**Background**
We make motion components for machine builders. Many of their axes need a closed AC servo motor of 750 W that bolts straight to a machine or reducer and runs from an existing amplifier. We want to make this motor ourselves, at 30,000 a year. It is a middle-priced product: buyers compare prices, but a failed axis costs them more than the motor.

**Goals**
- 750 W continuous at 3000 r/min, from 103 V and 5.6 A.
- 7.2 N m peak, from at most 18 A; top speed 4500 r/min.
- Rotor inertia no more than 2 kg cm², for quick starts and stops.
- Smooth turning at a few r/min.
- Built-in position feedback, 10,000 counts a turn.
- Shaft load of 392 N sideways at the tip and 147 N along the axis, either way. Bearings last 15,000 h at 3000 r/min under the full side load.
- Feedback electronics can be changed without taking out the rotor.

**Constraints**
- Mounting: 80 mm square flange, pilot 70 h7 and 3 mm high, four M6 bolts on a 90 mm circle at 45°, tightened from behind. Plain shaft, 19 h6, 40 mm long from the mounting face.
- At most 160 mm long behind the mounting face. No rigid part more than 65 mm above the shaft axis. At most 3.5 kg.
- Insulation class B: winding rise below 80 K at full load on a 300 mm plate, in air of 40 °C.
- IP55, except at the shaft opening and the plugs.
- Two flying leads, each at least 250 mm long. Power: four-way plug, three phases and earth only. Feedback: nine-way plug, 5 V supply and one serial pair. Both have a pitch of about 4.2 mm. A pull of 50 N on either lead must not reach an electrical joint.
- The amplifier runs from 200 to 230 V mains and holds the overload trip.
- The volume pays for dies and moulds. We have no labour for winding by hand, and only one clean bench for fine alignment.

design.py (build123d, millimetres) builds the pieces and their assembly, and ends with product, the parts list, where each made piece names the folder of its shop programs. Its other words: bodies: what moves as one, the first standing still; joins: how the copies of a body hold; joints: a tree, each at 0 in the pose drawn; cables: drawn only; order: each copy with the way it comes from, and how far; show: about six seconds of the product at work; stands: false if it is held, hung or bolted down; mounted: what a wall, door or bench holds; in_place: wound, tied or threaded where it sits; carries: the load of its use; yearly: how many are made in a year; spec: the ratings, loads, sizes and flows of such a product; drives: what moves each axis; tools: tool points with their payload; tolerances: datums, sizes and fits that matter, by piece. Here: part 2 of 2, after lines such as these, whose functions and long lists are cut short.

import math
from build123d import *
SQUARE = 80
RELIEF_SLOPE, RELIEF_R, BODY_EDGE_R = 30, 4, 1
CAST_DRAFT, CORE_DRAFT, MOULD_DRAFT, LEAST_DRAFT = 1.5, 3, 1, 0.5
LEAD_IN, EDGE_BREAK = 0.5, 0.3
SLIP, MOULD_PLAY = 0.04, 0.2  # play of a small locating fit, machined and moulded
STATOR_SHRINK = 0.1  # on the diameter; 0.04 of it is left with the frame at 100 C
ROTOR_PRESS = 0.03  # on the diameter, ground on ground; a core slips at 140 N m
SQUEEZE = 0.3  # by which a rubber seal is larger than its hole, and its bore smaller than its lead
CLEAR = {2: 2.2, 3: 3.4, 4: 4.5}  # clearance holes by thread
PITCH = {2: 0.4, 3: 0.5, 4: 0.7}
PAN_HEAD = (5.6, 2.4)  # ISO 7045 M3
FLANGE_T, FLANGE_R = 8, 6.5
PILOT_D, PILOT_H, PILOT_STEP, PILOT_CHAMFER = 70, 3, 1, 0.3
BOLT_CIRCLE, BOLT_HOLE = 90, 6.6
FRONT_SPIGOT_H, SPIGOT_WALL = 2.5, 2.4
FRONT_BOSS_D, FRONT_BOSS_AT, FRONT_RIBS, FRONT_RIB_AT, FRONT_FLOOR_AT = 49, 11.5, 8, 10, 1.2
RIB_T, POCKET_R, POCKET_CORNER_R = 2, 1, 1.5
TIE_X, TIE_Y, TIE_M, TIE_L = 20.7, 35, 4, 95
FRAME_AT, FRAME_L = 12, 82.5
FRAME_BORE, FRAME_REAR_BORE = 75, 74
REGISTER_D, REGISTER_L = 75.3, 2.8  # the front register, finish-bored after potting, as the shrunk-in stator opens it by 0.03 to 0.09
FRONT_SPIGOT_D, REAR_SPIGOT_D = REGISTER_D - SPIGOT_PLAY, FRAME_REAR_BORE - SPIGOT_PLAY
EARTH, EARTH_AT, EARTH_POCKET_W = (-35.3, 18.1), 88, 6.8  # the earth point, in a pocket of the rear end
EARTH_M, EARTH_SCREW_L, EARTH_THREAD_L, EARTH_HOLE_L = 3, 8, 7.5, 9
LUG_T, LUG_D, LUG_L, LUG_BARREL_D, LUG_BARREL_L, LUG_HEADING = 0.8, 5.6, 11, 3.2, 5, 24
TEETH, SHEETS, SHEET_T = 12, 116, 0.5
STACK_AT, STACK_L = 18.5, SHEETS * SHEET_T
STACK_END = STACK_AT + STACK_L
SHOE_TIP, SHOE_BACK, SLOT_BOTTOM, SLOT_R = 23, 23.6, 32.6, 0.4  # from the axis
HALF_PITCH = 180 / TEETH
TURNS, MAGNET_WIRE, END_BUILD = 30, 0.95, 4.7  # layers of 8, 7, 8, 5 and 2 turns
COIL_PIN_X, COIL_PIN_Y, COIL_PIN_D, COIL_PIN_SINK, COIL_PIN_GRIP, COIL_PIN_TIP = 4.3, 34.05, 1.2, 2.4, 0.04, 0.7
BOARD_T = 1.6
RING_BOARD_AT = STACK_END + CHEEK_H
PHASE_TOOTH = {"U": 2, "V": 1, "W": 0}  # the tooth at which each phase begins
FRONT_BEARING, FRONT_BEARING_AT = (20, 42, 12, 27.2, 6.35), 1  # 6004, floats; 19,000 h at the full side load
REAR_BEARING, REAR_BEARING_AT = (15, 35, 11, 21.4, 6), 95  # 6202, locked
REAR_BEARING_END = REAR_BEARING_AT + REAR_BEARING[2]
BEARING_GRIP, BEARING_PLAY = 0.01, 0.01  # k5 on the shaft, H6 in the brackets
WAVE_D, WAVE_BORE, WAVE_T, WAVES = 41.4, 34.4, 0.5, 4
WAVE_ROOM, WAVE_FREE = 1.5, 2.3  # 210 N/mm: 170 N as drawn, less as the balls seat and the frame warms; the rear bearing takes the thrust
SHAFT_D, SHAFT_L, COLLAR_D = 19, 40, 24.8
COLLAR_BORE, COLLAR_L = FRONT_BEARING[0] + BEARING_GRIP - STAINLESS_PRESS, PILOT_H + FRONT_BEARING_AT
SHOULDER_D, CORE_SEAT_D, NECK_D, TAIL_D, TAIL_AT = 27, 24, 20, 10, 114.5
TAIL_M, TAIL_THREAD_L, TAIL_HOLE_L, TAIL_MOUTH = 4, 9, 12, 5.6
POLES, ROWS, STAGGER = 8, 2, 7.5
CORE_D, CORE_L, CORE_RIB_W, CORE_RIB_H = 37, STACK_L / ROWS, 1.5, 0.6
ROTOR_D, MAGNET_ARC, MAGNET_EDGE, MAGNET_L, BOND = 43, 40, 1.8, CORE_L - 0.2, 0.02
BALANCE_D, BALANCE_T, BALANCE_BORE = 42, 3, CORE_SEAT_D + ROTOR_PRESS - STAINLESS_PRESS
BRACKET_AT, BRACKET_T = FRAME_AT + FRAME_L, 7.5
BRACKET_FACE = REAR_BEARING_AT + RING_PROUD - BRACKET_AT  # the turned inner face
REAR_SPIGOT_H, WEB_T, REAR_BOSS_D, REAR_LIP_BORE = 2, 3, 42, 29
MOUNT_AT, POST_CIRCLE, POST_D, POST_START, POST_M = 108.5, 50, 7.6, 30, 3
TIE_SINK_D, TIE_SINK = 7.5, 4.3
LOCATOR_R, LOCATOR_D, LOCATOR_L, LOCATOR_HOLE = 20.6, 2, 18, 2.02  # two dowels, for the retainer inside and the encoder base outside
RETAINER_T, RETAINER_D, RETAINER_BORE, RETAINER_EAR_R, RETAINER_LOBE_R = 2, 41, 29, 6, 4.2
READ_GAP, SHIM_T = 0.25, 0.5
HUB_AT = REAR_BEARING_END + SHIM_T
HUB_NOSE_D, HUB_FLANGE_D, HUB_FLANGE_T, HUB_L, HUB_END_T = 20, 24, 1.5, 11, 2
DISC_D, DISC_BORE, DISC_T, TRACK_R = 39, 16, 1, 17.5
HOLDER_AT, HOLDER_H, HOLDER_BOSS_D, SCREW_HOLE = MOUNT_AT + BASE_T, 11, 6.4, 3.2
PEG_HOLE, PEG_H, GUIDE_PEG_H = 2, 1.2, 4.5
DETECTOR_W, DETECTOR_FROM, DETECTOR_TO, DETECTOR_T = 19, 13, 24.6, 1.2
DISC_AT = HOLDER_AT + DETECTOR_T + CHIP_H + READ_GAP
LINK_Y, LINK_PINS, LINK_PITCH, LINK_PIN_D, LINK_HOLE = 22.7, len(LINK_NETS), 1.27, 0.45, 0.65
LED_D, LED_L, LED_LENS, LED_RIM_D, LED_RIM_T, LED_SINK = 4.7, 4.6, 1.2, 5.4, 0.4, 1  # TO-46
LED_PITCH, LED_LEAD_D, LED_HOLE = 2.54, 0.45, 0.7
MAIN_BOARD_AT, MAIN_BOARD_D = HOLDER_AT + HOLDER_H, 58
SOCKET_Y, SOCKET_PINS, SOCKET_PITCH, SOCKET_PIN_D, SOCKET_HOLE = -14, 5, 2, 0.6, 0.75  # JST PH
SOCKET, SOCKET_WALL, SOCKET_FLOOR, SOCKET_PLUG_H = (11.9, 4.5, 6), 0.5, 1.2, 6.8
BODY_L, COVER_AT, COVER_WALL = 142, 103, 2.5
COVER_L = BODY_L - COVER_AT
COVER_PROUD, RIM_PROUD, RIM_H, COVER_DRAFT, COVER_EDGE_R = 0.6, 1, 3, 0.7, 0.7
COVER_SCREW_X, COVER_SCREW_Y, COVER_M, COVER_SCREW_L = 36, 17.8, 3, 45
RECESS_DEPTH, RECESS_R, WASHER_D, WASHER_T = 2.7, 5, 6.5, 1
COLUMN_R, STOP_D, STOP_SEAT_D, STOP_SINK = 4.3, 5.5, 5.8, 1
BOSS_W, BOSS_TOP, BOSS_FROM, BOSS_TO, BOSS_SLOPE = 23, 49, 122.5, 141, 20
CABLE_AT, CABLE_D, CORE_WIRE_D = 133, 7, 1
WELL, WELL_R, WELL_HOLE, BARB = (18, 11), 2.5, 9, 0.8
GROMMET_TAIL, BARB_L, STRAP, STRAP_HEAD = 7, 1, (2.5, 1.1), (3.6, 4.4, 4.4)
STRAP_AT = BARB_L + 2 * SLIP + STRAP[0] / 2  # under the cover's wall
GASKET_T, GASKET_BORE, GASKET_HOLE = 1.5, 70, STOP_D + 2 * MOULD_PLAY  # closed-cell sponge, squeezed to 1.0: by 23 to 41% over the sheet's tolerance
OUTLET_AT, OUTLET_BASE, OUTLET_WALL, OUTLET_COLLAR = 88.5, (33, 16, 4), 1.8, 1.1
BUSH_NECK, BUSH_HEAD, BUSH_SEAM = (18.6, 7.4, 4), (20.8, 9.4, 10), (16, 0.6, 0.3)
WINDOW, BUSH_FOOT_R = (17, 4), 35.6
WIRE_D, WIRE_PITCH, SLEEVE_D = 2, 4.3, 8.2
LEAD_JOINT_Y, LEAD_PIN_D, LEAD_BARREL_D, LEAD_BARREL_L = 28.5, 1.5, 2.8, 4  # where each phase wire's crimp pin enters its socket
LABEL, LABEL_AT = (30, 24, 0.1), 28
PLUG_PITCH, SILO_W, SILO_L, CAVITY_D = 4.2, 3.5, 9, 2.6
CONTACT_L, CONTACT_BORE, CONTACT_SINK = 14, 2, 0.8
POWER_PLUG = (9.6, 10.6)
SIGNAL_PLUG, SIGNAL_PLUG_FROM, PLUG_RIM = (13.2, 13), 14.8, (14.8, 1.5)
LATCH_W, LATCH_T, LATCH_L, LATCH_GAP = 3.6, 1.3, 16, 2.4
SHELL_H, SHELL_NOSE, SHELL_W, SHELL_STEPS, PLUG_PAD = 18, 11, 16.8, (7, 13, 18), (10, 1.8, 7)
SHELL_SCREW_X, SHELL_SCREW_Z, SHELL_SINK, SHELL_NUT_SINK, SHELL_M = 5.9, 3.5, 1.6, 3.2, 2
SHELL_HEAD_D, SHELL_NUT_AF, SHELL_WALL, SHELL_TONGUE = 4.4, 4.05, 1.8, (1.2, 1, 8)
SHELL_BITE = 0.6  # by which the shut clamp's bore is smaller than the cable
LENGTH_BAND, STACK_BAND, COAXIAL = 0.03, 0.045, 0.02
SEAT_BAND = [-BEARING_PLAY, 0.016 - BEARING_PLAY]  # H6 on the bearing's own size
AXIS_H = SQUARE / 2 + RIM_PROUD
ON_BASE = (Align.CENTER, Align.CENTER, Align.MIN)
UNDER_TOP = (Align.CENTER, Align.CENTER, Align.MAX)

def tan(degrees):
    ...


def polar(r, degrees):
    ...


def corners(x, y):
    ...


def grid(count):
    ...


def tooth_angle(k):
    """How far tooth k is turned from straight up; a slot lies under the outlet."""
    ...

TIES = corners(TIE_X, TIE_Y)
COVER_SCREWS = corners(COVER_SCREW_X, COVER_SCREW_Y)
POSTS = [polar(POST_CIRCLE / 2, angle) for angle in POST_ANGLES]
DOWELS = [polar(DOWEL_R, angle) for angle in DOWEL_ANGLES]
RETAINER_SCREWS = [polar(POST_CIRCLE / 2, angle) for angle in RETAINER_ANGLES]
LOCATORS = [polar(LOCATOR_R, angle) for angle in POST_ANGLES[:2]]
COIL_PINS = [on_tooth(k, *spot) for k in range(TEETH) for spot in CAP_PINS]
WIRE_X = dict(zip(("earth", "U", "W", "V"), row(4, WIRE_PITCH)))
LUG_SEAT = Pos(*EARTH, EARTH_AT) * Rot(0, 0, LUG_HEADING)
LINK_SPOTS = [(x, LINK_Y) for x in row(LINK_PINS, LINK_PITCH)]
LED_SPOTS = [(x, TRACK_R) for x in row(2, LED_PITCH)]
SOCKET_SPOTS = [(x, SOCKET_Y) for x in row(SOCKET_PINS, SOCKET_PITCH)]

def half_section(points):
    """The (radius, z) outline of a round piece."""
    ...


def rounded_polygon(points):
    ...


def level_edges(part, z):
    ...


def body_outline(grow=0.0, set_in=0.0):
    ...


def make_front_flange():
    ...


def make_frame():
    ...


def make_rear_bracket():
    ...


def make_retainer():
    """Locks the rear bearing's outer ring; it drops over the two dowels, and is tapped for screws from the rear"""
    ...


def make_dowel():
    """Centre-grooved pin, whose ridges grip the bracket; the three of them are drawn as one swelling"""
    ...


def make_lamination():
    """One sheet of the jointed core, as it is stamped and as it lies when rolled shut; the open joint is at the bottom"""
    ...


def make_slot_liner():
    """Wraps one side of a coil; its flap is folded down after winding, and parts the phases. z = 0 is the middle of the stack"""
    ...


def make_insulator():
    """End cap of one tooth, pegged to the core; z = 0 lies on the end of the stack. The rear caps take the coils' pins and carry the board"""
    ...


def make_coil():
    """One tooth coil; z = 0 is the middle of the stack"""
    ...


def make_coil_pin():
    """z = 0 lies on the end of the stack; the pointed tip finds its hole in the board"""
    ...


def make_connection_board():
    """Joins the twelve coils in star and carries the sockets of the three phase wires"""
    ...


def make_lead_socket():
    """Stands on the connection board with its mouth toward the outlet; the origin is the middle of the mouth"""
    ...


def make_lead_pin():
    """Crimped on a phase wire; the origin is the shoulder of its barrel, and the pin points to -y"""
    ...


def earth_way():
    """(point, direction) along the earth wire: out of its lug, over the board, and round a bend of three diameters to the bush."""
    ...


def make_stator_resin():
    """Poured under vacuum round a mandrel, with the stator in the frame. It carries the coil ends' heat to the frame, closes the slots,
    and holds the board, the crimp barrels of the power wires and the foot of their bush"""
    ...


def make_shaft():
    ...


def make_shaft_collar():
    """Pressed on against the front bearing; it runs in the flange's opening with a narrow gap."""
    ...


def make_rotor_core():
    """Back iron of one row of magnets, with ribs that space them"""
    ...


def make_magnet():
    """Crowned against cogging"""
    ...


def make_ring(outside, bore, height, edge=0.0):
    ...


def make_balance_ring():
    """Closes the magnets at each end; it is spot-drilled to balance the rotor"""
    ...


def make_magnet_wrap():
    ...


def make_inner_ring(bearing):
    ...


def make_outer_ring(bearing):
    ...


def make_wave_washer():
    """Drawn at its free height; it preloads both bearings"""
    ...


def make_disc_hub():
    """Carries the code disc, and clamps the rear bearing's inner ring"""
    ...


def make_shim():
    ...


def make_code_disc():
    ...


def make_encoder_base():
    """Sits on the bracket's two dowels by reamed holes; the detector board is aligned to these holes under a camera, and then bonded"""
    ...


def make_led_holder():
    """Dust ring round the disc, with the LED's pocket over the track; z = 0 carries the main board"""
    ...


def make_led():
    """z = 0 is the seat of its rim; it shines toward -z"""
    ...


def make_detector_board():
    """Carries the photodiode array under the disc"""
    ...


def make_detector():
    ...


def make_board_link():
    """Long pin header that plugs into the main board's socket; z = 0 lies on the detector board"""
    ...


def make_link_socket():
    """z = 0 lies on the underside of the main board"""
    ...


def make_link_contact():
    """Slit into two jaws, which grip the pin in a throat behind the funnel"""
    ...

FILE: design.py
def make_main_board():
    """Counts the lines and sends the angle to the amplifier"""
    with BuildPart() as board:
        with BuildSketch():
            Circle(MAIN_BOARD_D / 2)
            for spots, hole in ((POSTS, SCREW_HOLE), (DOWELS, PEG_HOLE), (LINK_SPOTS, LINK_HOLE), (LED_SPOTS, LED_HOLE), (SOCKET_SPOTS, SOCKET_HOLE)):
                with Locations(*spots):
                    Circle(hole / 2, mode=Mode.SUBTRACT)
        extrude(amount=BOARD_T)
    return board.part


def socket_mouth(z, grip=0.0):
    """The keyed outline that the board plug and its socket share."""
    w, d = SOCKET[0] - 2 * SOCKET_WALL + grip, SOCKET[1] - 2 * SOCKET_WALL + grip
    with BuildSketch(Plane.XY.offset(z)) as mouth:
        Rectangle(w, d)
        with Locations((0, d / 2)):
            Rectangle(2 * SOCKET_PITCH, 2 * SOCKET_WALL - grip)
    return mouth.sketch


def make_board_socket():
    with BuildPart() as socket:
        Box(*SOCKET, align=ON_BASE)
        extrude(socket_mouth(SOCKET_FLOOR), SOCKET[2], mode=Mode.SUBTRACT)
        with GridLocations(SOCKET_PITCH, 0, SOCKET_PINS, 1):
            Cylinder(SOCKET_PIN_D / 2, BOARD_T + LEAD_IN, align=UNDER_TOP)
    return socket.part


def make_board_plug():
    with BuildPart() as plug:
        extrude(socket_mouth(0, SLIP), SOCKET_PLUG_H)
        with Locations((0, 0, SOCKET_PLUG_H)):
            Box(*SOCKET[:2], 2 * SOCKET_WALL, align=UNDER_TOP)
            with GridLocations(SOCKET_PITCH, 0, SOCKET_PINS, 1):
                Hole(SOCKET_PITCH / 3, SOCKET_PITCH)
    return plug.part


def corner_blocks(radius, z):
    """Four rounded blocks that reach from the cover screws out past the side lobes' corners."""
    with BuildSketch(Plane.XY.offset(z)) as blocks:
        with Locations(*corners(COVER_SCREW_X + RECESS_R, COVER_SCREW_Y + RECESS_R)):
            RectangleRounded(2 * (RECESS_R + radius), 2 * (RECESS_R + radius), radius)
    return blocks.sketch


def screw_columns(z):
    """Round the cover screws, with flanks that stand square on the side and on the relief."""
    apex = Vector(COVER_SCREW_X, COVER_SCREW_Y) - Vector(*polar(2 * COLUMN_R, RELIEF_SLOPE))
    tips = [apex + Vector(*polar(SQUARE / 4, angle)) for angle in (0, 90 - RELIEF_SLOPE)]
    with BuildSketch(Plane.XY.offset(z)) as columns:
        add(rounded_polygon([(apex.X, apex.Y, COLUMN_R), *[(tip.X, tip.Y, 0) for tip in tips]]))
        mirror(about=Plane.YZ)
        mirror(about=Plane.XZ)
    return columns.sketch


def cover_room():
    """The inside of the cover, with a column for each screw"""
    depth = COVER_L - COVER_WALL
    with BuildPart() as room:
        extrude(body_outline(COVER_PROUD - COVER_WALL), depth, taper=COVER_DRAFT)
        fillet(room.edges().group_by(Axis.Z)[-1], LEAD_IN)
        extrude(screw_columns(depth), depth, dir=(0, 0, -1), taper=COVER_DRAFT, mode=Mode.SUBTRACT)
        extrude(corner_blocks(RECESS_R + COVER_WALL, depth), RECESS_DEPTH, dir=(0, 0, -1), taper=CORE_DRAFT, mode=Mode.SUBTRACT)
    return room.part


CABLE_Z = CABLE_AT - COVER_AT
WELL_FLOOR = SQUARE / 2 + COVER_PROUD - CABLE_Z * tan(COVER_DRAFT)


def from_above(y, z):
    """A plane square to y that faces down, with its origin over z."""
    return Plane.XZ.offset(-y).shift_origin((0, y, z))


def cable_boss():
    """The block on the cover from which the encoder cable rises; its front slopes."""
    start, end, foot = BOSS_FROM - COVER_AT, BOSS_TO - COVER_AT, SQUARE / 2 - COVER_WALL / 2
    with BuildPart() as boss:
        with BuildSketch(from_above(foot, (start + end) / 2)):
            Rectangle(BOSS_W, end - start)
        extrude(amount=foot - BOSS_TOP, taper=MOULD_DRAFT)
        split(bisect_by=Plane((0, SQUARE / 2 + RIM_PROUD, start), z_dir=(0, -tan(BOSS_SLOPE), 1)))
        fillet(boss.edges().filter_by(lambda e: e.bounding_box().max.Y > BOSS_TOP - BOND), COVER_EDGE_R)
    return boss.part


def make_encoder_cover():
    seat = COVER_L - RECESS_DEPTH
    with BuildPart() as cover:
        extrude(body_outline(COVER_PROUD), COVER_L, taper=COVER_DRAFT)
        fillet(cover.edges().group_by(Axis.Z)[-1], COVER_EDGE_R)
        extrude(body_outline(RIM_PROUD), RIM_H, taper=COVER_DRAFT)
        extrude(corner_blocks(RECESS_R, COVER_L), RECESS_DEPTH, dir=(0, 0, -1), taper=CORE_DRAFT, mode=Mode.SUBTRACT)
        add(cable_boss())
        with BuildSketch(from_above(BOSS_TOP, CABLE_Z)):
            RectangleRounded(*WELL, WELL_R)
        extrude(amount=BOSS_TOP - WELL_FLOOR, taper=MOULD_DRAFT, mode=Mode.SUBTRACT)
        with BuildSketch(from_above(WELL_FLOOR, CABLE_Z)):
            Circle(WELL_HOLE / 2)
        extrude(amount=2 * COVER_WALL, mode=Mode.SUBTRACT)
        add(cover_room(), mode=Mode.SUBTRACT)
        # Collars that seat in the bracket, and so locate the cover and set the gasket's squeeze
        waist, mouth = SCREW_HOLE / 2, SCREW_HOLE / 2 + seat / 2 * tan(LEAST_DRAFT)
        with BuildSketch():
            with Locations(*COVER_SCREWS):
                Circle(STOP_D / 2)
                Circle(mouth, mode=Mode.SUBTRACT)
        extrude(amount=BRACKET_AT + BRACKET_T - STOP_SINK - COVER_AT)
        chamfer(cover.edges().group_by(Axis.Z)[0].filter_by(lambda e: e.radius > mouth + BOND), PILOT_CHAMFER)
        # Screw holes, each drawn by two pins that meet halfway
        with Locations(*[(x, y, seat / 2) for x, y in COVER_SCREWS]):
            Cone(waist, mouth, seat / 2, align=ON_BASE, mode=Mode.SUBTRACT)
            Cone(mouth, waist, seat / 2, align=UNDER_TOP, mode=Mode.SUBTRACT)
    return cover.part


def make_cable_grommet():
    """Fills the well of the cable boss and snaps under the cover's wall; z = 0 lies on the well's floor."""
    neck, tail, under = (WELL_HOLE + SQUEEZE) / 2, WELL_HOLE / 2, -COVER_WALL - 2 * SLIP
    with BuildPart() as grommet:
        with BuildSketch(Plane.XY.offset(BOSS_TOP - WELL_FLOOR)):
            RectangleRounded(*WELL, WELL_R)
        extrude(amount=WELL_FLOOR - BOSS_TOP, taper=MOULD_DRAFT)
        # Sealing neck, barb, and the tail for the cable tie
        barb = [(tail + BARB, under), (tail + BARB, under - PILOT_CHAMFER), (tail, under - BARB_L)]
        revolve(half_section([(0, 0), (neck, 0), (neck, under), *barb, (tail, under - GROMMET_TAIL), (0, under - GROMMET_TAIL)]), Axis.Z)
        Hole((CABLE_D - SQUEEZE) / 2)
    return grommet.part


def make_cable_tie():
    """Draws the grommet's tail onto the cable; its strap backs the barb, and its head lies against the cover's wall"""
    bore = (WELL_HOLE - SQUEEZE) / 2
    with BuildPart() as tie:
        Cylinder(bore + STRAP[1], STRAP[0])
        with Locations((WELL_HOLE / 2 + BARB + STRAP_HEAD[0] / 2, 0)):
            Box(*STRAP_HEAD)
        Cylinder(bore, STRAP[0], mode=Mode.SUBTRACT)
    return tie.part


def make_gasket():
    with BuildPart() as gasket:
        extrude(body_outline(RIM_PROUD), GASKET_T)
        Hole(GASKET_BORE / 2)
        with Locations(*COVER_SCREWS):
            Hole(GASKET_HOLE / 2)
    return gasket.part


def make_outlet_base():
    """z = 0 lies on the frame, and the origin is under the wires."""
    width, length, height = OUTLET_BASE
    shift = BRACKET_AT - length / 2 - OUTLET_AT
    with BuildPart() as base:
        with BuildSketch():
            with Locations((0, -shift)):
                RectangleRounded(width, length, LEAD_IN)
        extrude(amount=height, taper=MOULD_DRAFT)
        with BuildSketch():  # cored from below
            with Locations((0, -shift)):
                RectangleRounded(width - 2 * OUTLET_WALL, length - 2 * OUTLET_WALL, POCKET_R)
            SlotOverall(WINDOW[0] + 2 * OUTLET_COLLAR, WINDOW[1] + 2 * OUTLET_COLLAR, mode=Mode.SUBTRACT)
        extrude(amount=height - OUTLET_WALL, taper=MOULD_DRAFT, mode=Mode.SUBTRACT)
        fillet(level_edges(base, height - OUTLET_WALL), OUTLET_WALL / 4)
        with BuildSketch():
            SlotOverall(WINDOW[0] + 2 * height * tan(MOULD_DRAFT), WINDOW[1] + 2 * height * tan(MOULD_DRAFT))
        extrude(amount=height, taper=MOULD_DRAFT, mode=Mode.SUBTRACT)
    return base.part


def make_outlet_bush():
    """Seals the four wires, and snaps through the base and the frame's wall into the stator's resin; the origin is on the motor's axis."""
    seat, stem = SQUARE / 2 + OUTLET_BASE[2], [size + SQUEEZE for size in WINDOW]
    with BuildPart() as bush:
        with BuildSketch(from_above(seat, 0)):  # stem and barb
            SlotOverall(*stem)
        extrude(amount=seat - BUSH_FOOT_R + WINDOW[1] / 2)
        barb = [(BUSH_FOOT_R, -stem[1] / 2), (FRAME_REAR_BORE / 2 - PILOT_CHAMFER, -WINDOW[1] / 2 - BARB), (FRAME_REAR_BORE / 2 - SLIP, -WINDOW[1] / 2 - BARB)]
        arc = 2 * math.degrees(math.asin((WINDOW[0] - WINDOW[1]) / FRAME_REAR_BORE))
        revolve(Rot(0, 0, 90 - arc / 2) * half_section([*barb, *[(r, -z) for r, z in reversed(barb)]]), Axis.Z, arc)
        Cylinder(BUSH_FOOT_R, 2 * WINDOW[1], mode=Mode.SUBTRACT)
        for y, (width, length, height) in ((seat, BUSH_NECK), (seat + BUSH_NECK[2], BUSH_HEAD)):
            with BuildSketch(from_above(y, 0)):
                RectangleRounded(width, length, BODY_EDGE_R)
            extrude(amount=-height)
        fillet(bush.edges().group_by(Axis.Y)[-1], COVER_EDGE_R)
        with Locations(*[(0, y + height / 2, side * length / 2) for side in (1, -1)]):
            Box(*BUSH_SEAM[:2], 2 * BUSH_SEAM[2], mode=Mode.SUBTRACT)
        with Locations(from_above(0, 0)):
            with GridLocations(WIRE_PITCH, 0, 4, 1):
                Cylinder((WIRE_D - SQUEEZE) / 2, SQUARE, align=UNDER_TOP, mode=Mode.SUBTRACT)
    return bush.part


def make_label():
    with BuildPart() as label:
        Box(*LABEL, align=ON_BASE)
    return label.part


def make_earth_lug():
    """Crimp ring terminal"""
    with BuildPart() as lug:
        with BuildSketch():
            Circle(LUG_D / 2)
            Rectangle(LUG_L, LUG_BARREL_D / 2, align=(Align.MIN, Align.CENTER))
            Circle(SCREW_HOLE / 2, mode=Mode.SUBTRACT)
        extrude(amount=LUG_T)
        with BuildSketch(Plane.YZ.offset(LUG_L)):
            with Locations((0, LUG_BARREL_D / 2 + SLIP)):
                Circle(LUG_BARREL_D / 2)
                Circle(WIRE_D / 2, mode=Mode.SUBTRACT)
        extrude(amount=-LUG_BARREL_L)
    return lug.part


def make_plug(count, width, length, rim=None):
    """A latching plug housing of count x count ways; z = 0 is the wire side, and the latch lies on -y."""
    with BuildPart() as plug:
        Box(width, width, length, align=ON_BASE)
        if rim:
            Box(rim[0], rim[0], rim[1], align=ON_BASE)
            with Locations((0, (width + PLUG_PAD[1]) / 2, SHELL_STEPS[-1] - SIGNAL_PLUG_FROM + SLIP)):
                Box(*PLUG_PAD, align=ON_BASE)
        with BuildSketch(Plane.XY.offset(length)):
            with Locations(*grid(count)):
                RectangleRounded(SILO_W, SILO_W, SLOT_R)
        extrude(amount=SILO_L)
        with Locations(*grid(count)):
            Cylinder(CAVITY_D / 2, length + SILO_L, align=ON_BASE, mode=Mode.SUBTRACT)
        side, lever, back, tip = -width / 2, -width / 2 - LATCH_GAP, length - LATCH_L * 0.55, length + LATCH_L * 0.45
        with BuildSketch(Plane.YZ):
            Polygon((side, length), (lever, length), (lever, tip - 2 * LATCH_T), (lever + LATCH_T, tip - 2 * LATCH_T), (lever, tip), (lever - LATCH_T, tip - LATCH_T),
                    (lever - LATCH_T, back), (lever, back), (lever, length - 2 * LATCH_T), (side, length - 2 * LATCH_T), align=None)
        extrude(amount=LATCH_W / 2, both=True)
    return plug.part


def make_contact():
    return make_ring(CAVITY_D, CONTACT_BORE, CONTACT_L)


def make_clamp_shell():
    """One of two like halves round the encoder plug; y = 0 is the joint, z = 0 the cable's end."""
    nose, flare, end = SHELL_STEPS
    body, rim = SIGNAL_PLUG[0] + 2 * SLIP, PLUG_RIM[0] + 2 * SLIP
    with BuildPart() as shell:
        with BuildSketch(Plane.YZ):
            Polygon((0, 0), (SHELL_NOSE / 2, 0), (SHELL_NOSE / 2, nose), (SHELL_W / 2, flare), (SHELL_W / 2, end), (0, end), align=None)
        extrude(amount=SHELL_H / 2, both=True)
        fillet(shell.edges().filter_by(lambda e: e.center().Y > BOND), LEAD_IN)
        for side, mode, play in ((1, Mode.ADD, 0), (-1, Mode.SUBTRACT, SLIP)):
            with Locations((side * (SHELL_H - SHELL_TONGUE[0]) / 2, 0, (nose + flare) / 2)):
                Box(SHELL_TONGUE[0] + play, 2 * SHELL_TONGUE[1] + play, SHELL_TONGUE[2] + play, mode=mode)
        # Cable clamp, room for the wires, and the groove for the plug's rim
        Cylinder((CABLE_D - SHELL_BITE) / 2, nose, align=ON_BASE, mode=Mode.SUBTRACT)
        for z, width in ((nose, SHELL_NOSE - 2 * SHELL_WALL), (flare, body)):
            with BuildSketch(Plane.XY.offset(z)):
                Rectangle(body, width)
        loft(ruled=True, mode=Mode.SUBTRACT)
        with Locations((0, 0, flare)):
            Box(body, body, end - flare, align=ON_BASE, mode=Mode.SUBTRACT)
        with Locations((0, 0, SIGNAL_PLUG_FROM - SLIP)):
            Box(rim, rim, PLUG_RIM[1] + 2 * SLIP, align=ON_BASE, mode=Mode.SUBTRACT)
        with BuildSketch(from_above(SHELL_NOSE / 2, SHELL_SCREW_Z)):
            with Locations((SHELL_SCREW_X, 0)):
                Circle(SHELL_HEAD_D / 2)
        extrude(amount=SHELL_SINK, mode=Mode.SUBTRACT)
        with BuildSketch(from_above(SHELL_NOSE / 2, SHELL_SCREW_Z)):
            with Locations((-SHELL_SCREW_X, 0)):
                RegularPolygon(SHELL_NUT_AF / 2, 6, major_radius=False)
        extrude(amount=SHELL_NUT_SINK, mode=Mode.SUBTRACT)
        with BuildSketch(from_above(SHELL_NOSE / 2, SHELL_SCREW_Z)):
            with GridLocations(2 * SHELL_SCREW_X, 0, 2, 1):
                Circle(CLEAR[SHELL_M] / 2)
        extrude(amount=SHELL_NOSE / 2, mode=Mode.SUBTRACT)
    return shell.part


def make_screw(d, length, head_d, head_h, crown, key=0.0):
    """A standard screw: with a hexagon socket of size key, or else with a cross recess."""
    with BuildPart() as screw:
        Cylinder(head_d / 2, head_h, align=ON_BASE)
        fillet(screw.edges().sort_by(Axis.Z)[-1], crown)
        Cylinder(d / 2, length, align=UNDER_TOP)
        chamfer(screw.edges().sort_by(Axis.Z)[0], 0.12 * d)
        with BuildSketch(Plane.XY.offset(head_h)):
            if key:
                RegularPolygon(key / 2, 6, major_radius=False)
            else:
                Rectangle(d, d / 5)
                Rectangle(d / 5, d)
        extrude(amount=-0.55 * head_h, mode=Mode.SUBTRACT)
    return screw.part


def make_pan_screw(length):
    return make_screw(3, length, *PAN_HEAD, 1.3)


def make_sems_screw(length):
    """Pan head screw with a captive washer; z = 0 is under the washer."""
    with BuildPart() as screw:
        with Locations((0, 0, WASHER_T)):
            add(make_pan_screw(length))
        Cylinder(WASHER_D / 2, WASHER_T, align=ON_BASE)
    return screw.part


def make_nut():
    with BuildPart() as nut:  # ISO 4032 M2
        with BuildSketch():
            RegularPolygon(2, 6, major_radius=False)
            Circle(SHELL_M / 2, mode=Mode.SUBTRACT)
        extrude(amount=1.6)
    return nut.part


# Places: the shaft points to -y, and the mounting face lies at y = 0
MOTOR = Plane((0, 0, AXIS_H), x_dir=(-1, 0, 0), z_dir=(0, 1, 0)).location
FLIP, UPRIGHT = Rot(0, 180, 0), Rot(-90, 0, 0)


def at(station, x=0.0, y=0.0, turn=0.0):
    return MOTOR * Pos(x, y, station) * Rot(0, 0, turn)


def lying(spot, heading, dip, roll):
    return Pos(*spot) * Rot(0, 0, heading) * Rot(0, 90 + dip, 0) * Rot(0, 0, roll)


POWER_END = lying((-60.5, 101, 8), 99, 1, 130)
SIGNAL_END = lying((-63, 11, 25.1), 147, 32, -6)
SHELL_TURNS = [SIGNAL_END * Rot(0, 0, turn) for turn in (0, 180)]
SIGNAL_WAYS = [grid(3)[k] for k in (6, 7, 0, 1, 8)]  # 5 V, 0 V, data +, data -, shield
MAGNET_PLACES = [at(STACK_AT + (r + 0.5) * CORE_L, turn=r * STAGGER + k * 360 / POLES) for r in range(ROWS) for k in range(POLES)]
BOARD_TOP_AT = MAIN_BOARD_AT + BOARD_T
LUG_PLACE = MOTOR * LUG_SEAT
LEAD_PLACES = [at(OUTLET_AT, WIRE_X[phase], LEAD_JOINT_Y) for phase in PHASE_TOOTH]


def inside(station, x, y):
    return at(station, x, y).position


def cable(d, finish, points, first, last):
    """A cable through points, which leaves along first and arrives along last."""
    points = [Vector(p) for p in points]
    ways = [Vector(first), *[(b - p).normalized() + (p - a).normalized() for a, p, b in zip(points, points[1:], points[2:])], Vector(last)]
    return {"d": d, "finish": finish, "through": [["housing", list(p), list(way.normalized())] for p, way in zip(points, ways)]}


def joined(*runs):
    """Runs of one cable, each beginning where the one before ends."""
    return {**runs[0], "through": runs[0]["through"] + [point for run in runs[1:] for point in run["through"][1:]]}


def heading(place):
    return (place * Pos(0, 0, 1)).position - place.position


UP, REARWARD = Vector(0, 0, 1), Vector(0, 1, 0)
SLEEVE_WAY = [(-2, 56, 119), (-4, 41, 119), (-8, 25, 114.5), (-13, 9, 106), (-19, -5, 95.5), (-26, -13, 82), (-31.5, -17, 69), (-36, -16.5, 57),
              (-40.5, -12, 47), (-44, -4.5, 39), (-46.5, 7, 31), (-48.5, 21, 23.5), (-51, 40, 15.5), (-54, 59, 11), (-57.5, 79, 8.7)]
SIGNAL_WAY = [(0, 131, 100), (0, 124, 108), (0, 111, 113.5), (-3, 92, 116.5), (-9, 74, 115), (-16, 58, 109.5), (-23.5, 39, 103), (-25, 19, 96), (-21.5, -1, 87),
              (-16, -14.5, 77.5), (-12, -24, 65), (-14, -28.5, 48), (-23, -27, 36), (-37, -18, 30.5), (-48, -5, 29.4)]
SERVICE_LOOP = [(17, -21), (27, -8), (24, 7), (10, 11), (2, 18)]  # lets the cover stand 70 mm off, to reach the board plug
SLEEVE = cable(SLEEVE_D, "black plastic", [*SLEEVE_WAY, POWER_END.position], (-0.1, -1, 0.1), heading(POWER_END))


def power_wire(finish, x, inner_way, way, lie):
    """From its terminal in the motor through the bush and the sleeve to its contact; lie is its place in the bundle, up and across."""
    inner = [((MOTOR * Pos(point)).position, (MOTOR * Pos(along)).position - MOTOR.position) for point, along in inner_way]
    top = inside(OUTLET_AT, x, SQUARE / 2 + OUTLET_BASE[2] + BUSH_NECK[2] + BUSH_HEAD[2])
    bundled = []
    for _, point, along in SLEEVE["through"][:-1]:
        side = Vector(along).cross(Vector(1, 0, 0)).normalized()
        bundled.append(Vector(point) + (side * lie[0] + Vector(along).cross(side) * lie[1]) * 0.6 * WIRE_D)
    bare = [top + (0.25 * x - 0.3, -4, 8.5 + lie[0] / 2), top + (0.8 * x - 1.2 - lie[1], -18, 16.5 + 1.5 * lie[0])]
    mouth, contact = [(POWER_END * Pos(*way, z)).position for z in (0, POWER_PLUG[1] + SILO_L - CONTACT_SINK - CONTACT_L + 2)]
    ahead = heading(POWER_END)
    return joined(*[cable(WIRE_D, finish, [start, end], first, last) for (start, first), (end, last) in zip(inner, [*inner[1:], (top, UP)])],
                  cable(WIRE_D, finish, [top, *bare, *bundled, mouth], UP, ahead), cable(WIRE_D, finish, [mouth, contact], ahead, ahead))


def leads():
    wires = [power_wire("green plastic", WIRE_X["earth"], earth_way(), grid(2)[0], (1, -1))]
    for phase, colour, way, lie in (("U", "red", 3, (-1, 1)), ("W", "black", 1, (-1, -1)), ("V", "white", 2, (1, 1))):
        barrel = Vector(WIRE_X[phase], LEAD_JOINT_Y + LEAD_BARREL_L / 2, OUTLET_AT)
        wires.append(power_wire(f"{colour} plastic", WIRE_X[phase], [(barrel, Vector(0, 1))], grid(2)[way], lie))
    start, top = inside(CABLE_AT, 0, WELL_FLOOR - COVER_WALL - GROMMET_TAIL - WIRE_D), inside(CABLE_AT, 0, BOSS_TOP)
    clamp, ahead = (SIGNAL_END * Pos(0, 0, SHELL_STEPS[0])).position, heading(SIGNAL_END)
    jacket = joined(cable(CABLE_D, "black rubber", [start, top], UP, UP), cable(CABLE_D, "black rubber", [top, *SIGNAL_WAY, SIGNAL_END.position], UP, ahead),
                    cable(CABLE_D, "black rubber", [SIGNAL_END.position, clamp], ahead, ahead))
    cores, plug_top = [], BOARD_TOP_AT + SOCKET_FLOOR + SOCKET_PLUG_H
    for (x, y), way, colour in zip(SOCKET_SPOTS, SIGNAL_WAYS, ("red", "black", "blue", "yellow", "grey")):
        loop = [inside(CABLE_AT + x / 2, *spot) for spot in SERVICE_LOOP]
        points = [inside(plug_top - 1, x, y), inside(plug_top + 5, x + 3, y - 4), *loop, start + REARWARD * x / 2]
        cores.append(cable(CORE_WIRE_D, f"{colour} plastic", points, REARWARD, UP))
        ends = [(SIGNAL_END * Pos(way[0] * share, way[1] * share, z)).position for share, z in ((0.4, SHELL_STEPS[0]), (1, SIGNAL_PLUG_FROM + 1), (1, SIGNAL_PLUG_FROM + SILO_L + 1))]
        cores.append(cable(CORE_WIRE_D, f"{colour} plastic", ends, ahead, ahead))
    return [*wires, SLEEVE, jacket, *cores]


if __name__ == "__main__":
    lamination, insulator, coil, magnet = make_lamination(), make_insulator(), make_coil(), make_magnet()
    liner, coil_pin, lead_socket, lead_pin, dowel = make_slot_liner(), make_coil_pin(), make_lead_socket(), make_lead_pin(), make_dowel()
    core, balance_ring, contact, link_contact, shell = make_rotor_core(), make_balance_ring(), make_contact(), make_link_contact(), make_clamp_shell()
    tie_screw, shell_screw, nut = make_screw(TIE_M, TIE_L, 7, 4, 0.4, 3), make_screw(SHELL_M, 8, 4, 1.6, 0.9), make_nut()
    cover_screw, retainer_screw, encoder_screw = make_sems_screw(COVER_SCREW_L), make_pan_screw(10), make_pan_screw(20)
    assembly = Compound(children=[
        at(FRAME_AT) * make_frame(),  # Frame-1
        at(0) * make_front_flange(),  # Front flange-1
        at(BRACKET_AT) * make_rear_bracket(),  # Rear bracket-1
        *[at(BRACKET_AT + BRACKET_T - TIE_SINK, *spot) * tie_screw for spot in TIES],  # Tie screw
        *[at(STACK_AT + k * SHEET_T) * lamination for k in range(SHEETS)],  # Stator lamination
        *[at(STACK_END, turn=tooth_angle(k)) * insulator for k in range(TEETH)],  # Tooth insulator
        *[at(STACK_AT, turn=tooth_angle(k)) * FLIP * insulator for k in range(TEETH)],  # Tooth insulator
        *[at(STACK_AT + STACK_L / 2, turn=tooth_angle(k)) * Rot(0, side, 0) * liner for k in range(TEETH) for side in (0, 180)],  # Slot liner
        *[at(STACK_AT + STACK_L / 2, turn=tooth_angle(k)) * coil for k in range(TEETH)],  # Coil
        *[at(STACK_END, *spot) * coil_pin for spot in COIL_PINS],  # Coil pin
        at(RING_BOARD_AT) * make_connection_board(),  # Connection board-1
        *[place * lead_socket for place in LEAD_PLACES],  # Lead socket
        *[place * lead_pin for place in LEAD_PLACES],  # Lead pin
        at(0) * make_stator_resin(),  # Stator resin-1
        at(0) * make_shaft(),  # Shaft-1
        at(-PILOT_H) * make_shaft_collar(),  # Shaft collar-1
        *[at(STACK_AT + r * CORE_L, turn=r * STAGGER) * core for r in range(ROWS)],  # Rotor core
        *[place * magnet for place in MAGNET_PLACES],  # Magnet
        at(STACK_AT) * make_magnet_wrap(),  # Magnet wrap-1
        *[at(station) * balance_ring for station in (STACK_AT - BALANCE_T, STACK_END)],  # Balance ring

        at(FRONT_BEARING_AT) * make_inner_ring(FRONT_BEARING),  # Front bearing inner ring-1
        at(FRONT_BEARING_AT) * make_outer_ring(FRONT_BEARING),  # Front bearing outer ring-1
        at(REAR_BEARING_AT) * make_inner_ring(REAR_BEARING),  # Rear bearing inner ring-1
        at(REAR_BEARING_AT) * make_outer_ring(REAR_BEARING),  # Rear bearing outer ring-1
        at(FRONT_BEARING_AT - WAVE_ROOM / 2) * make_wave_washer(),  # Wave washer-1
        at(REAR_BEARING_AT - RETAINER_T) * make_retainer(),  # Bearing retainer-1
        *[at(BRACKET_AT + BRACKET_T, *spot) * retainer_screw for spot in RETAINER_SCREWS],  # Retainer screw
        *[at(HOLDER_AT - LOCATOR_L, *spot) * dowel for spot in LOCATORS],  # Dowel
        LUG_PLACE * make_earth_lug(),  # Earth lug-1
        LUG_PLACE * Pos(0, 0, LUG_T) * make_sems_screw(EARTH_SCREW_L),  # Earth screw-1
        at(MOUNT_AT) * make_encoder_base(),  # Encoder base-1
        at(HOLDER_AT) * make_detector_board(),  # Detector board-1
        at(HOLDER_AT + DETECTOR_T, 0, TRACK_R) * make_detector(),  # Photodetector-1
        at(HOLDER_AT + DETECTOR_T, 0, LINK_Y) * make_board_link(),  # Board link-1
        at(MAIN_BOARD_AT, 0, LINK_Y) * make_link_socket(),  # Link socket-1
        *[at(MAIN_BOARD_AT, *spot) * link_contact for spot in LINK_SPOTS],  # Link contact
        at(REAR_BEARING_END) * make_shim(),  # Hub shim-1
        at(HUB_AT) * make_disc_hub(),  # Disc hub-1
        at(DISC_AT) * make_code_disc(),  # Code disc-1
        at(HUB_AT + HUB_L) * make_screw(TAIL_M, 10, 7.6, 2.2, 1.8, 2.5),  # Hub screw-1
        at(MAIN_BOARD_AT) * make_led_holder(),  # LED holder-1
        at(MAIN_BOARD_AT - LED_SINK, 0, TRACK_R) * make_led(),  # LED-1
        at(MAIN_BOARD_AT) * make_main_board(),  # Encoder board-1
        at(BOARD_TOP_AT, 0, SOCKET_Y) * make_board_socket(),  # Board socket-1
        at(BOARD_TOP_AT + SOCKET_FLOOR, 0, SOCKET_Y) * make_board_plug(),  # Board plug-1
        *[at(BOARD_TOP_AT, *spot) * encoder_screw for spot in POSTS],  # Encoder screw
        at(BRACKET_AT + BRACKET_T) * make_gasket(),  # Cover gasket-1
        at(COVER_AT) * make_encoder_cover(),  # Encoder cover-1
        at(CABLE_AT, 0, WELL_FLOOR) * UPRIGHT * make_cable_grommet(),  # Cable grommet-1
        at(CABLE_AT, 0, WELL_FLOOR - COVER_WALL - STRAP_AT) * UPRIGHT * make_cable_tie(),  # Cable tie-1
        *[at(BODY_L - RECESS_DEPTH, *spot) * cover_screw for spot in COVER_SCREWS],  # Cover screw
        at(OUTLET_AT, 0, SQUARE / 2) * UPRIGHT * make_outlet_base(),  # Outlet base-1
        at(OUTLET_AT) * make_outlet_bush(),  # Outlet bush-1
        at(LABEL_AT, SQUARE / 2) * Rot(0, 90, 0) * make_label(),  # Rating label-1
        POWER_END * make_plug(2, *POWER_PLUG),  # Power plug-1
        *[POWER_END * Pos(*way, POWER_PLUG[1] + SILO_L - CONTACT_SINK - CONTACT_L) * contact for way in grid(2)],  # Power contact
        SIGNAL_END * Pos(0, 0, SIGNAL_PLUG_FROM) * make_plug(3, *SIGNAL_PLUG, PLUG_RIM),  # Encoder plug-1
        *[SIGNAL_END * Pos(*way, SIGNAL_PLUG_FROM + SIGNAL_PLUG[1] + SILO_L - CONTACT_SINK - CONTACT_L) * contact for way in SIGNAL_WAYS],  # Encoder contact
        *[place * shell for place in SHELL_TURNS],  # Clamp shell
        *[place * Pos(SHELL_SCREW_X, SHELL_NOSE / 2 - SHELL_SINK, SHELL_SCREW_Z) * UPRIGHT * shell_screw for place in SHELL_TURNS],  # Shell screw
        *[place * Pos(-SHELL_SCREW_X, SHELL_NOSE / 2 - SHELL_NUT_SINK, SHELL_SCREW_Z) * UPRIGHT * nut for place in SHELL_TURNS],  # Shell nut
    ])


def copies(name, count):
    return [f"{name}-{k + 1}" for k in range(count)]


def made(folder, material, finish, **more):
    return {"folder": folder, "material": material, "finish": finish, **more}


def bought(name, material, finish, grams, **more):
    return {"bought": name, "material": material, "finish": finish, "grams": grams, **more}


def sems(d, length, washer, grams):
    thread = {"male": True, "d": d, "pitch": PITCH[d], "from": [0, 0, 0], "to": [0, 0, WASHER_T - length]}
    return bought(f"pan head sems screw M{d} x {length} with captive {washer}", "steel", "zinc steel", grams, threads=[thread])


def tapped(d, spots, start, end):
    return [{"male": False, "d": d, "pitch": PITCH[d], "from": [x, y, start], "to": [x, y, end]} for x, y in spots]


def spot_on(d, z, angle=0):
    return [*polar(d / 2, angle), z]


def held(d, z, angle=0, **bands):
    """A round or plane face, by a point on it, with its tolerances."""
    return {"at": spot_on(d, z, angle), **bands}


def put(names, way, travel):
    return {"put": [names] if isinstance(names, str) else names, "from": list(way), "travel": travel}


def across(place):
    return (place * Pos(0, 1, 0)).position - place.position


FRONT, REAR = -REARWARD, REARWARD
SHEET_COPIES, CAPS, COILS, MAGNETS = copies("Stator lamination", SHEETS), copies("Tooth insulator", 2 * TEETH), copies("Coil", TEETH), copies("Magnet", ROWS * POLES)
LINERS, PINS, LEAD_SOCKETS, LEAD_PINS = copies("Slot liner", 2 * TEETH), copies("Coil pin", 2 * TEETH), copies("Lead socket", 3), copies("Lead pin", 3)
FRONT_RINGS, REAR_RINGS = [[f"{end} bearing {ring} ring-1" for ring in ("inner", "outer")] for end in ("Front", "Rear")]
POWER_PLUG_NAME = "Mini-Fit Jr 4-way receptacle with crimp sockets, 600 V 9 A"
LINK_SOCKET_NAME, LINK_CONTACTS = f"socket strip 1 x {LINK_PINS}, pitch {LINK_PITCH}", copies("Link contact", LINK_PINS)
SIGNAL_PLUG_NAME = "Mini Universal Mate-N-Lok 9-way plug with crimp sockets"

product = {
    "name": "AC servo motor, 750 W, 80 mm flange",
    "yearly": 30000,
    "pieces": {
        "Frame": made("frame", "aluminium 6063-T6", "#3a3c3a paint", threads=tapped(EARTH_M, [EARTH], EARTH_AT - FRAME_AT - EARTH_THREAD_L, EARTH_AT - FRAME_AT)),
        "Front flange": made("front_flange", "aluminium A380", "aluminium", threads=tapped(TIE_M, TIES, 0, FRAME_AT)),
        "Rear bracket": made("rear_bracket", "aluminium A380", "black paint",
                             threads=tapped(COVER_M, COVER_SCREWS, 0, BRACKET_T - STOP_SINK) + tapped(POST_M, POSTS, BRACKET_FACE, MOUNT_AT - BRACKET_AT)),
        "Stator lamination": made("stator_lamination", "electrical steel M400-50A", "steel"),
        "Tooth insulator": made("tooth_insulator", "PBT-GF30 V0", "#e8e2cf plastic"),
        "Slot liner": made("slot_liner", "PET", "white plastic"),
        "Connection board": made("connection_board", "FR4", "green plastic"),
        "Shaft": made("shaft", "steel C45", "steel", threads=tapped(TAIL_M, [(0, 0)], TAIL_AT - TAIL_THREAD_L, TAIL_AT)),
        "Shaft collar": made("shaft_collar", "stainless steel 303", "steel"),
        "Rotor core": made("rotor_core", "sintered steel", "steel"),
        "Balance ring": made("balance_ring", "sintered stainless steel", "steel"),
        "Bearing retainer": made("bearing_retainer", "structural steel S355", "zinc steel", threads=tapped(POST_M, RETAINER_SCREWS, 0, RETAINER_T)),
        "Disc hub": made("disc_hub", "aluminium 6061-T6", "aluminium"),
        "Encoder base": made("encoder_base", "PPS-GF40", "black plastic"),
        "LED holder": made("led_holder", "PPS-GF40", "black plastic"),
        "Detector board": made("detector_board", "FR4", "green plastic"),
        "Encoder board": made("encoder_board", "FR4", "green plastic"),
        "Encoder cover": made("encoder_cover", "PBT-GF30 V0", "#151518 plastic"),
        "Cover gasket": made("cover_gasket", "foam", "black rubber"),  # closed-cell nitrile sponge
        "Cable grommet": made("cable_grommet", "rubber NBR", "black rubber"),
        "Outlet base": made("outlet_base", "PBT-GF30 V0", "#151518 plastic"),
        "Outlet bush": made("outlet_bush", "rubber NBR", "black rubber"),
        "Rating label": made("rating_label", "PET", "white plastic"),
        # The wire is bought; the maker winds the coils, and each is drawn as one solid
        "Coil": bought(f"enamelled copper winding wire {MAGNET_WIRE} mm, grade 2, {TURNS} turns wound on the tooth", "copper", "copper", 28),
        "Coil pin": bought(f"barbed terminal pin {COIL_PIN_D} mm, tinned", "copper", "tin", 0.1),
        "Lead socket": bought(f"right-angle board socket for a {LEAD_PIN_D} mm pin, 20 A", "brass", "tin", 0.2),
        "Lead pin": bought(f"crimp pin {LEAD_PIN_D} mm for 0.75 mm2, 20 A, pull-out 85 N", "brass", "tin", 0.1),
        "Stator resin": bought("mineral-filled epoxy potting resin, class F, 0.7 W/m K", "epoxy", "black plastic", 75),
        "Magnet": bought("NdFeB arc magnet N38SH, crowned, nickel-plated", "NdFeB", "nickel", 8),
        "Magnet wrap": bought("glass-fibre banding tape with epoxy, 0.2 mm", "glass fibre", "#d8cf9a plastic", 3),
        # Both bearings are sealed and greased for life; balls, cage and seals are drawn as part of the outer ring
        "Front bearing inner ring": {"bought": "BEARING 6004", "grams": 21},
        "Front bearing outer ring": {"bought": "BEARING 6004", "grams": 48},
        "Rear bearing inner ring": {"bought": "BEARING 6202", "grams": 13},
        "Rear bearing outer ring": {"bought": "BEARING 6202", "grams": 32},
        "Wave washer": bought("wave spring washer for a 42 mm bearing, 4 waves, 170 N at 1.5 mm", "spring steel", "blackened steel", 1.7, flexible=True),
        "Code disc": bought("chrome-on-glass code disc 39 mm, 2500 lines with index and commutation tracks", "glass", "clear", 2.5),
        "LED": bought("infrared LED 850 nm, TO-46 with lens, 25 mA", "steel", "nickel", 0.3),
        "Photodetector": bought("phased-array encoder photodetector iC-PT3925, 5 V, 120 C, QFN32", "epoxy", "black plastic", 0.1),
        "Hub shim": bought(f"precision shim ring {TAIL_D} x {HUB_NOSE_D} x {SHIM_T}", "steel", "steel", 0.9),
        "Board link": bought(f"pin header 1 x {LINK_PINS}, pitch 1.27, long pins", "brass", "gold", 0.2),
        "Link socket": bought(LINK_SOCKET_NAME, "PA6", "black plastic", 0.1),
        "Link contact": bought(LINK_SOCKET_NAME, "phosphor bronze", "gold", 0.02, flexible=True),
        "Board socket": bought("JST PH 5-way header", "PA6", "white plastic", 0.2),
        "Board plug": bought("JST PH 5-way crimp housing", "PA6", "white plastic", 0.2),
        "Cable tie": bought("cable tie 2.5 mm, heat-stabilised, 80 N, cut short", "PA6", "white plastic", 0.2),
        "Earth lug": bought("crimp ring terminal M3, 0.75 mm2", "copper", "tin", 0.4),
        "Power plug": bought(POWER_PLUG_NAME, "PA6", "#f4f0e4 plastic", 1.2),
        "Power contact": bought(POWER_PLUG_NAME, "brass", "tin", 0.2),
        "Encoder plug": bought(SIGNAL_PLUG_NAME, "PA6", "#26272b plastic", 3),
        "Encoder contact": bought(SIGNAL_PLUG_NAME, "brass", "tin", 0.2),
        "Clamp shell": bought("cable clamp shell for a 9-way plug", "PA6", "#26272b plastic", 1.8),
        "Tie screw": {"bought": f"ISO4762 M{TIE_M}x{TIE_L}"},
        "Retainer screw": {"bought": "ISO7045 M3x10"},
        "Dowel": bought(f"centre-grooved pin ISO 8742 {LOCATOR_D} x {LOCATOR_L}", "steel", "steel", 0.4),
        "Earth screw": sems(EARTH_M, EARTH_SCREW_L, "toothed lock washer", 0.9),
        "Encoder screw": {"bought": "ISO7045 M3x20"},
        "Hub screw": {"bought": "ISO7380 M4x10"},
        "Cover screw": sems(COVER_M, COVER_SCREW_L, "conical spring washer", 3),
        "Shell screw": {"bought": "ISO7045 M2x8", "finish": "brass"},
        "Shell nut": {"bought": "ISO4032 M2", "finish": "brass"},
    },
    "bodies": {
        "housing": ["Frame-1"],
        "rotor": ["Shaft-1", "Shaft collar-1", *copies("Rotor core", ROWS), *MAGNETS, "Magnet wrap-1", *copies("Balance ring", 2), "Front bearing inner ring-1",
                  "Rear bearing inner ring-1", "Hub shim-1", "Disc hub-1", "Code disc-1", "Hub screw-1"],
    },
    # The tie, retainer, hub and encoder screws are set with medium threadlocker, which also seals the tie screws' holes in the mounting face,
    # and the gap round each spigot is filled with sealant; these films are not listed
    # Earth: the lug is screwed to bare metal of the frame, in which the core is shrunk. The turned faces between frame, flange and bracket
    # are masked from paint and stay dry, so that the tie screws clamp them metal to metal.
    "joins": [
        *[[a, b, "weld"] for a, b in zip(SHEET_COPIES, SHEET_COPIES[1:])],  # laser seams in the outer notches, and along the open joint
        *[[sheet, "Frame-1", "press"] for sheet in SHEET_COPIES],  # shrunk in as one stack, with the frame at 150 C
        *[[coil, CAPS[k + end], "tie"] for k, coil in enumerate(COILS) for end in (0, TEETH)],
        *[[COILS[k // 2], liner, "tie"] for k, liner in enumerate(LINERS)],
        *[[pin, CAPS[k // 2], "press"] for k, pin in enumerate(PINS)],
        *[[pin, COILS[k // 2], "solder"] for k, pin in enumerate(PINS)],
        *[[name, "Connection board-1", "solder"] for name in PINS + LEAD_SOCKETS],
        *[[pin, socket, "solder"] for pin, socket in zip(LEAD_PINS, LEAD_SOCKETS)],
        *[["Stator resin-1", name, "glue"] for name in ("Frame-1", "Connection board-1", *LEAD_PINS, *COILS)],
        *[[name, "Shaft-1", "press"] for name in (*copies("Rotor core", ROWS), *copies("Balance ring", 2), FRONT_RINGS[0], REAR_RINGS[0], "Shaft collar-1")],
        *[[dowel, "Rear bracket-1", "press"] for dowel in copies("Dowel", 2)],
        *[[magnet, f"Rotor core-{k // POLES + 1}", "glue"] for k, magnet in enumerate(MAGNETS)],
        *[["Magnet wrap-1", magnet, "glue"] for magnet in MAGNETS],
        ["Code disc-1", "Disc hub-1", "glue"],
        ["Detector board-1", "Encoder base-1", "glue"],
        ["Photodetector-1", "Detector board-1", "solder"],
        ["Board link-1", "Detector board-1", "solder"],
        *[[contact, "Encoder board-1", "solder"] for contact in LINK_CONTACTS],
        *[[contact, "Board link-1", "clamp"] for contact in LINK_CONTACTS],
        ["LED-1", "LED holder-1", "glue"],
        ["LED-1", "Encoder board-1", "solder"],
        ["Board socket-1", "Encoder board-1", "solder"],
        ["Board plug-1", "Board socket-1", "press"],  # the plug's friction lock
        ["Cable grommet-1", "Encoder cover-1", "snap"],
        ["Cable tie-1", "Cable grommet-1", "tie"],
        ["Outlet bush-1", "Frame-1", "snap"],
        ["Outlet base-1", "Frame-1", "glue"],  # bedded in sealant
        ["Rating label-1", "Frame-1", "glue"],
    ],
    "tolerances": {
        # The rear bore is the datum, as it stays open when the front register is finish-bored
        "Frame": {"datums": [spot_on(SQUARE - 2, 0), spot_on(FRAME_REAR_BORE, FRAME_L - REAR_SPIGOT_H / 2), [TIE_X + CLEAR[TIE_M] / 2, TIE_Y, FRAME_L / 2]], "features": [
            held(FRAME_BORE, FRAME_L / 2, size="H6", position=COAXIAL),
            held(FRAME_REAR_BORE, FRAME_L - REAR_SPIGOT_H / 2, size="H6"),
            held(REGISTER_D, FRONT_SPIGOT_H / 2, size="H6", position=COAXIAL),
            held(SQUARE - 2, FRAME_L, place=LENGTH_BAND)]},
        "Front flange": {"datums": [spot_on(SQUARE - 2, FRAME_AT), spot_on(FRONT_SPIGOT_D, FRAME_AT + FRONT_SPIGOT_H / 2), spot_on(SQUARE - FLANGE_T * tan(CAST_DRAFT), FLANGE_T / 2, 90)], "features": [
            held(FRONT_SPIGOT_D, FRAME_AT + FRONT_SPIGOT_H / 2, size="js6"),
            held(FRONT_BEARING[1] + BEARING_PLAY, FRONT_BOSS_AT / 2, size=SEAT_BAND, position=COAXIAL),
            held(WAVE_BORE, FRONT_BEARING_AT - WAVE_ROOM, place=LENGTH_BAND),
            held(PILOT_D, -PILOT_STEP, size="h7", position=2 * COAXIAL)]},
        "Rear bracket": {"datums": [spot_on(SQUARE - 2, 0), spot_on(REAR_SPIGOT_D, -REAR_SPIGOT_H / 2), [TIE_X + CLEAR[TIE_M] / 2, TIE_Y, WEB_T / 2]], "features": [
            held(REAR_SPIGOT_D, -REAR_SPIGOT_H / 2, size="js6"),
            held(REAR_BEARING[1] + BEARING_PLAY, BRACKET_T, size=SEAT_BAND, position=COAXIAL),
            held(REAR_LIP_BORE + 2, REAR_BEARING_END - BRACKET_AT, place=LENGTH_BAND)]},
        "Shaft": {"datums": [spot_on(SHOULDER_D - 2, FRONT_BEARING_AT + FRONT_BEARING[2]), spot_on(CORE_SEAT_D + ROTOR_PRESS, STACK_END)], "features": [
            held(SHAFT_D, -SHAFT_L / 2, size="h6"),
            held(NECK_D - 2, REAR_BEARING_AT, place=LENGTH_BAND)]},
        "Shaft collar": {"features": [held(COLLAR_BORE, COLLAR_L / 2, size="H7")]},
        "Stator lamination": {"features": [held(FRAME_BORE + STATOR_SHRINK, SHEET_T / 2, HALF_PITCH / 2, size=[-STACK_BAND, STACK_BAND])]},
    },
    "joints": [{"name": "shaft", "type": "hinge", "on": "housing", "moves": "rotor", "at": [0, 0, AXIS_H], "axis": list(FRONT)}],
    "drives": [{"joint": "shaft", "by": ["Coil-1", "Magnet-1"], "rated": 2.39, "peak": 7.2, "speed": 4500 * 6, "brake": False}],
    "tools": [{"on": "Shaft-1", "at": [0, -SHAFT_L, AXIS_H], "payload_kg": 40}],  # the rated side load of 392 N
    # Power: 3 AC 103 V, 5.6 A rated and 18 A peak, from the amplifier by the 4-way plug; red U, white V and black W (0.75 mm2) end in crimp pins
    #   in the sockets of the connection board, with its twelve coils in star; green goes to the earth lug on the frame.
    # Encoder: 5 V, 0.15 A from the amplifier by the 9-way plug and the shielded cable to the encoder board's socket
    # There is no brake, fan or thermistor. The motor never hangs on the mains: breaker, power stage, overload trip and stop circuit are the amplifier's.
    # The hub is locked at any angle; the offset between disc and magnets is then measured and stored on the encoder board.
    # The power lead is made up on the bench with its bush, pins and lug, and goes in from outside, lug first; the resin then takes any pull
    #   on the four crimps. The encoder cable is threaded before its tie goes on.
    "cables": leads(),
    "order": [
        put("Frame-1", UP, 0),
        # Caps, liners and coils go on while the core is opened out; it is drawn shut throughout
        {"group": "stator", "steps": [
            *[put(sheet, REAR, 5) for sheet in SHEET_COPIES],
            put(LINERS[::2], REAR, 65),
            put(LINERS[1::2], REAR, 65),
            put(CAPS[:TEETH], REAR, 10),
            put(CAPS[TEETH:], FRONT, 10),
            put(PINS, REAR, 10),
            *[{"put": [coil], "in_place": "wound"} for coil in COILS],
            {"group": "star", "steps": [put("Connection board-1", UP, 0), put(LEAD_SOCKETS, REAR, 5)]},
            put("@star", REAR, 10),
        ]},
        put("@stator", FRONT, 85),
        put("Outlet base-1", UP, 10),
        put(["Outlet bush-1", *LEAD_PINS], UP, 25),
        put("Earth lug-1", REAR, 10),
        put("Earth screw-1", REAR, 15),
        {"put": ["Stator resin-1"], "in_place": "poured"},  # then the frame's front register is finish-bored; it is drawn so throughout
        {"group": "rotor", "steps": [
            put("Shaft-1", UP, 0),
            put("Balance ring-1", REAR, 105),
            put("Rotor core-1", REAR, 100),
            put("Rotor core-2", REAR, 70),
            *[put(magnet, across(place * Rot(0, 0, -90)), 10) for magnet, place in zip(MAGNETS, MAGNET_PLACES)],
            put("Balance ring-2", REAR, 40),
            {"put": ["Magnet wrap-1"], "in_place": "wound"},
            put(FRONT_RINGS, FRONT, 60),
            put("Shaft collar-1", FRONT, 45),
        ]},
        {"group": "bracket", "steps": [
            put("Rear bracket-1", UP, 0),
            put(copies("Dowel", 2), REAR, 20),
            put(REAR_RINGS, FRONT, 15),
            put("Bearing retainer-1", FRONT, 10),
            put(copies("Retainer screw", 3), REAR, 20),
        ]},
        # The bracket is pressed on by its bearing's inner ring, which is open to the rear
        {"group": "rear end", "steps": [put("@rotor", UP, 0), put("@bracket", REAR, 25)]},
        put("@rear end", REAR, 145),
        put("Wave washer-1", FRONT, 50),
        put("Front flange-1", FRONT, 60),
        put(copies("Tie screw", 4), REAR, 100),
        {"group": "detector", "steps": [put("Detector board-1", UP, 0), put("Photodetector-1", REAR, 5), put("Board link-1", REAR, 5)]},
        {"group": "base", "steps": [put("Encoder base-1", UP, 0), put("@detector", REAR, 10)]},
        put("@base", REAR, 15),
        put("Hub shim-1", REAR, 15),
        put("Disc hub-1", REAR, 20),
        put("Hub screw-1", REAR, 15),
        put("Code disc-1", REAR, 15),  # centred by its track on the turning shaft, then cured
        # The head is soldered, washed and tested on the bench; it plugs on over the disc, and lifts off again with its three screws out
        {"group": "board", "steps": [put("Encoder board-1", UP, 0), put("Board socket-1", REAR, 5), put(["Link socket-1", *LINK_CONTACTS], FRONT, 5)]},
        {"group": "head", "steps": [put("LED holder-1", UP, 0), put("LED-1", REAR, 10), put("@board", REAR, 10)]},
        put("@head", REAR, 20),
        put(copies("Encoder screw", 3), REAR, 25),
        put("Board plug-1", REAR, 10),
        put("Cover gasket-1", REAR, 35),
        {"group": "cover", "steps": [put("Encoder cover-1", UP, 0), put("Cable grommet-1", UP, 20), {"put": ["Cable tie-1"], "in_place": "tied"}]},
        put("@cover", REAR, 40),
        put(copies("Cover screw", 4), REAR, 50),
        put("Rating label-1", (-1, 0, 0), 3),
        put(["Power plug-1", *copies("Power contact", 4)], UP, 20),
        put(["Encoder plug-1", *copies("Encoder contact", 5)], UP, 30),
        *[put(f"Clamp shell-{k + 1}", across(place), 12) for k, place in enumerate(SHELL_TURNS)],
        *[put(f"Shell nut-{k + 1}", across(place), 5) for k, place in enumerate(SHELL_TURNS)],
        *[put(f"Shell screw-{k + 1}", across(place), 12) for k, place in enumerate(SHELL_TURNS)],
    ],
    "show": [{"move": {"shaft": 90}, "seconds": 0.6}, {"move": {"shaft": 180}, "seconds": 0.6}, {"move": {"shaft": 360}, "seconds": 0.8},
             {"move": {"shaft": 1440}, "seconds": 2.2, "steady": True}, {"move": {"shaft": 0}, "seconds": 1.8}],
    "carries": [{"on": ["Shaft-1"], "newtons": 392}],
    "stands": False,
    "mounted": ["Front flange-1"],
    "spec": {
        "grams": 3000, "volts": 103, "watts": 750,
        "ip": 55,  # but for the shaft's running gap and the plugs
        "mates": [["Front flange-1", f"PCD {BOLT_CIRCLE}"]],
        "loads": [{"on": "Shaft-1", "newtons": 392, "way": [0, 0, -1], "at": [0, -SHAFT_L, AXIS_H]},
                  {"on": "Shaft-1", "newtons": 147, "way": list(FRONT), "at": [0, -SHAFT_L, AXIS_H]},
                  {"joint": "shaft", "newton_metres": 7.2}],
    },
}
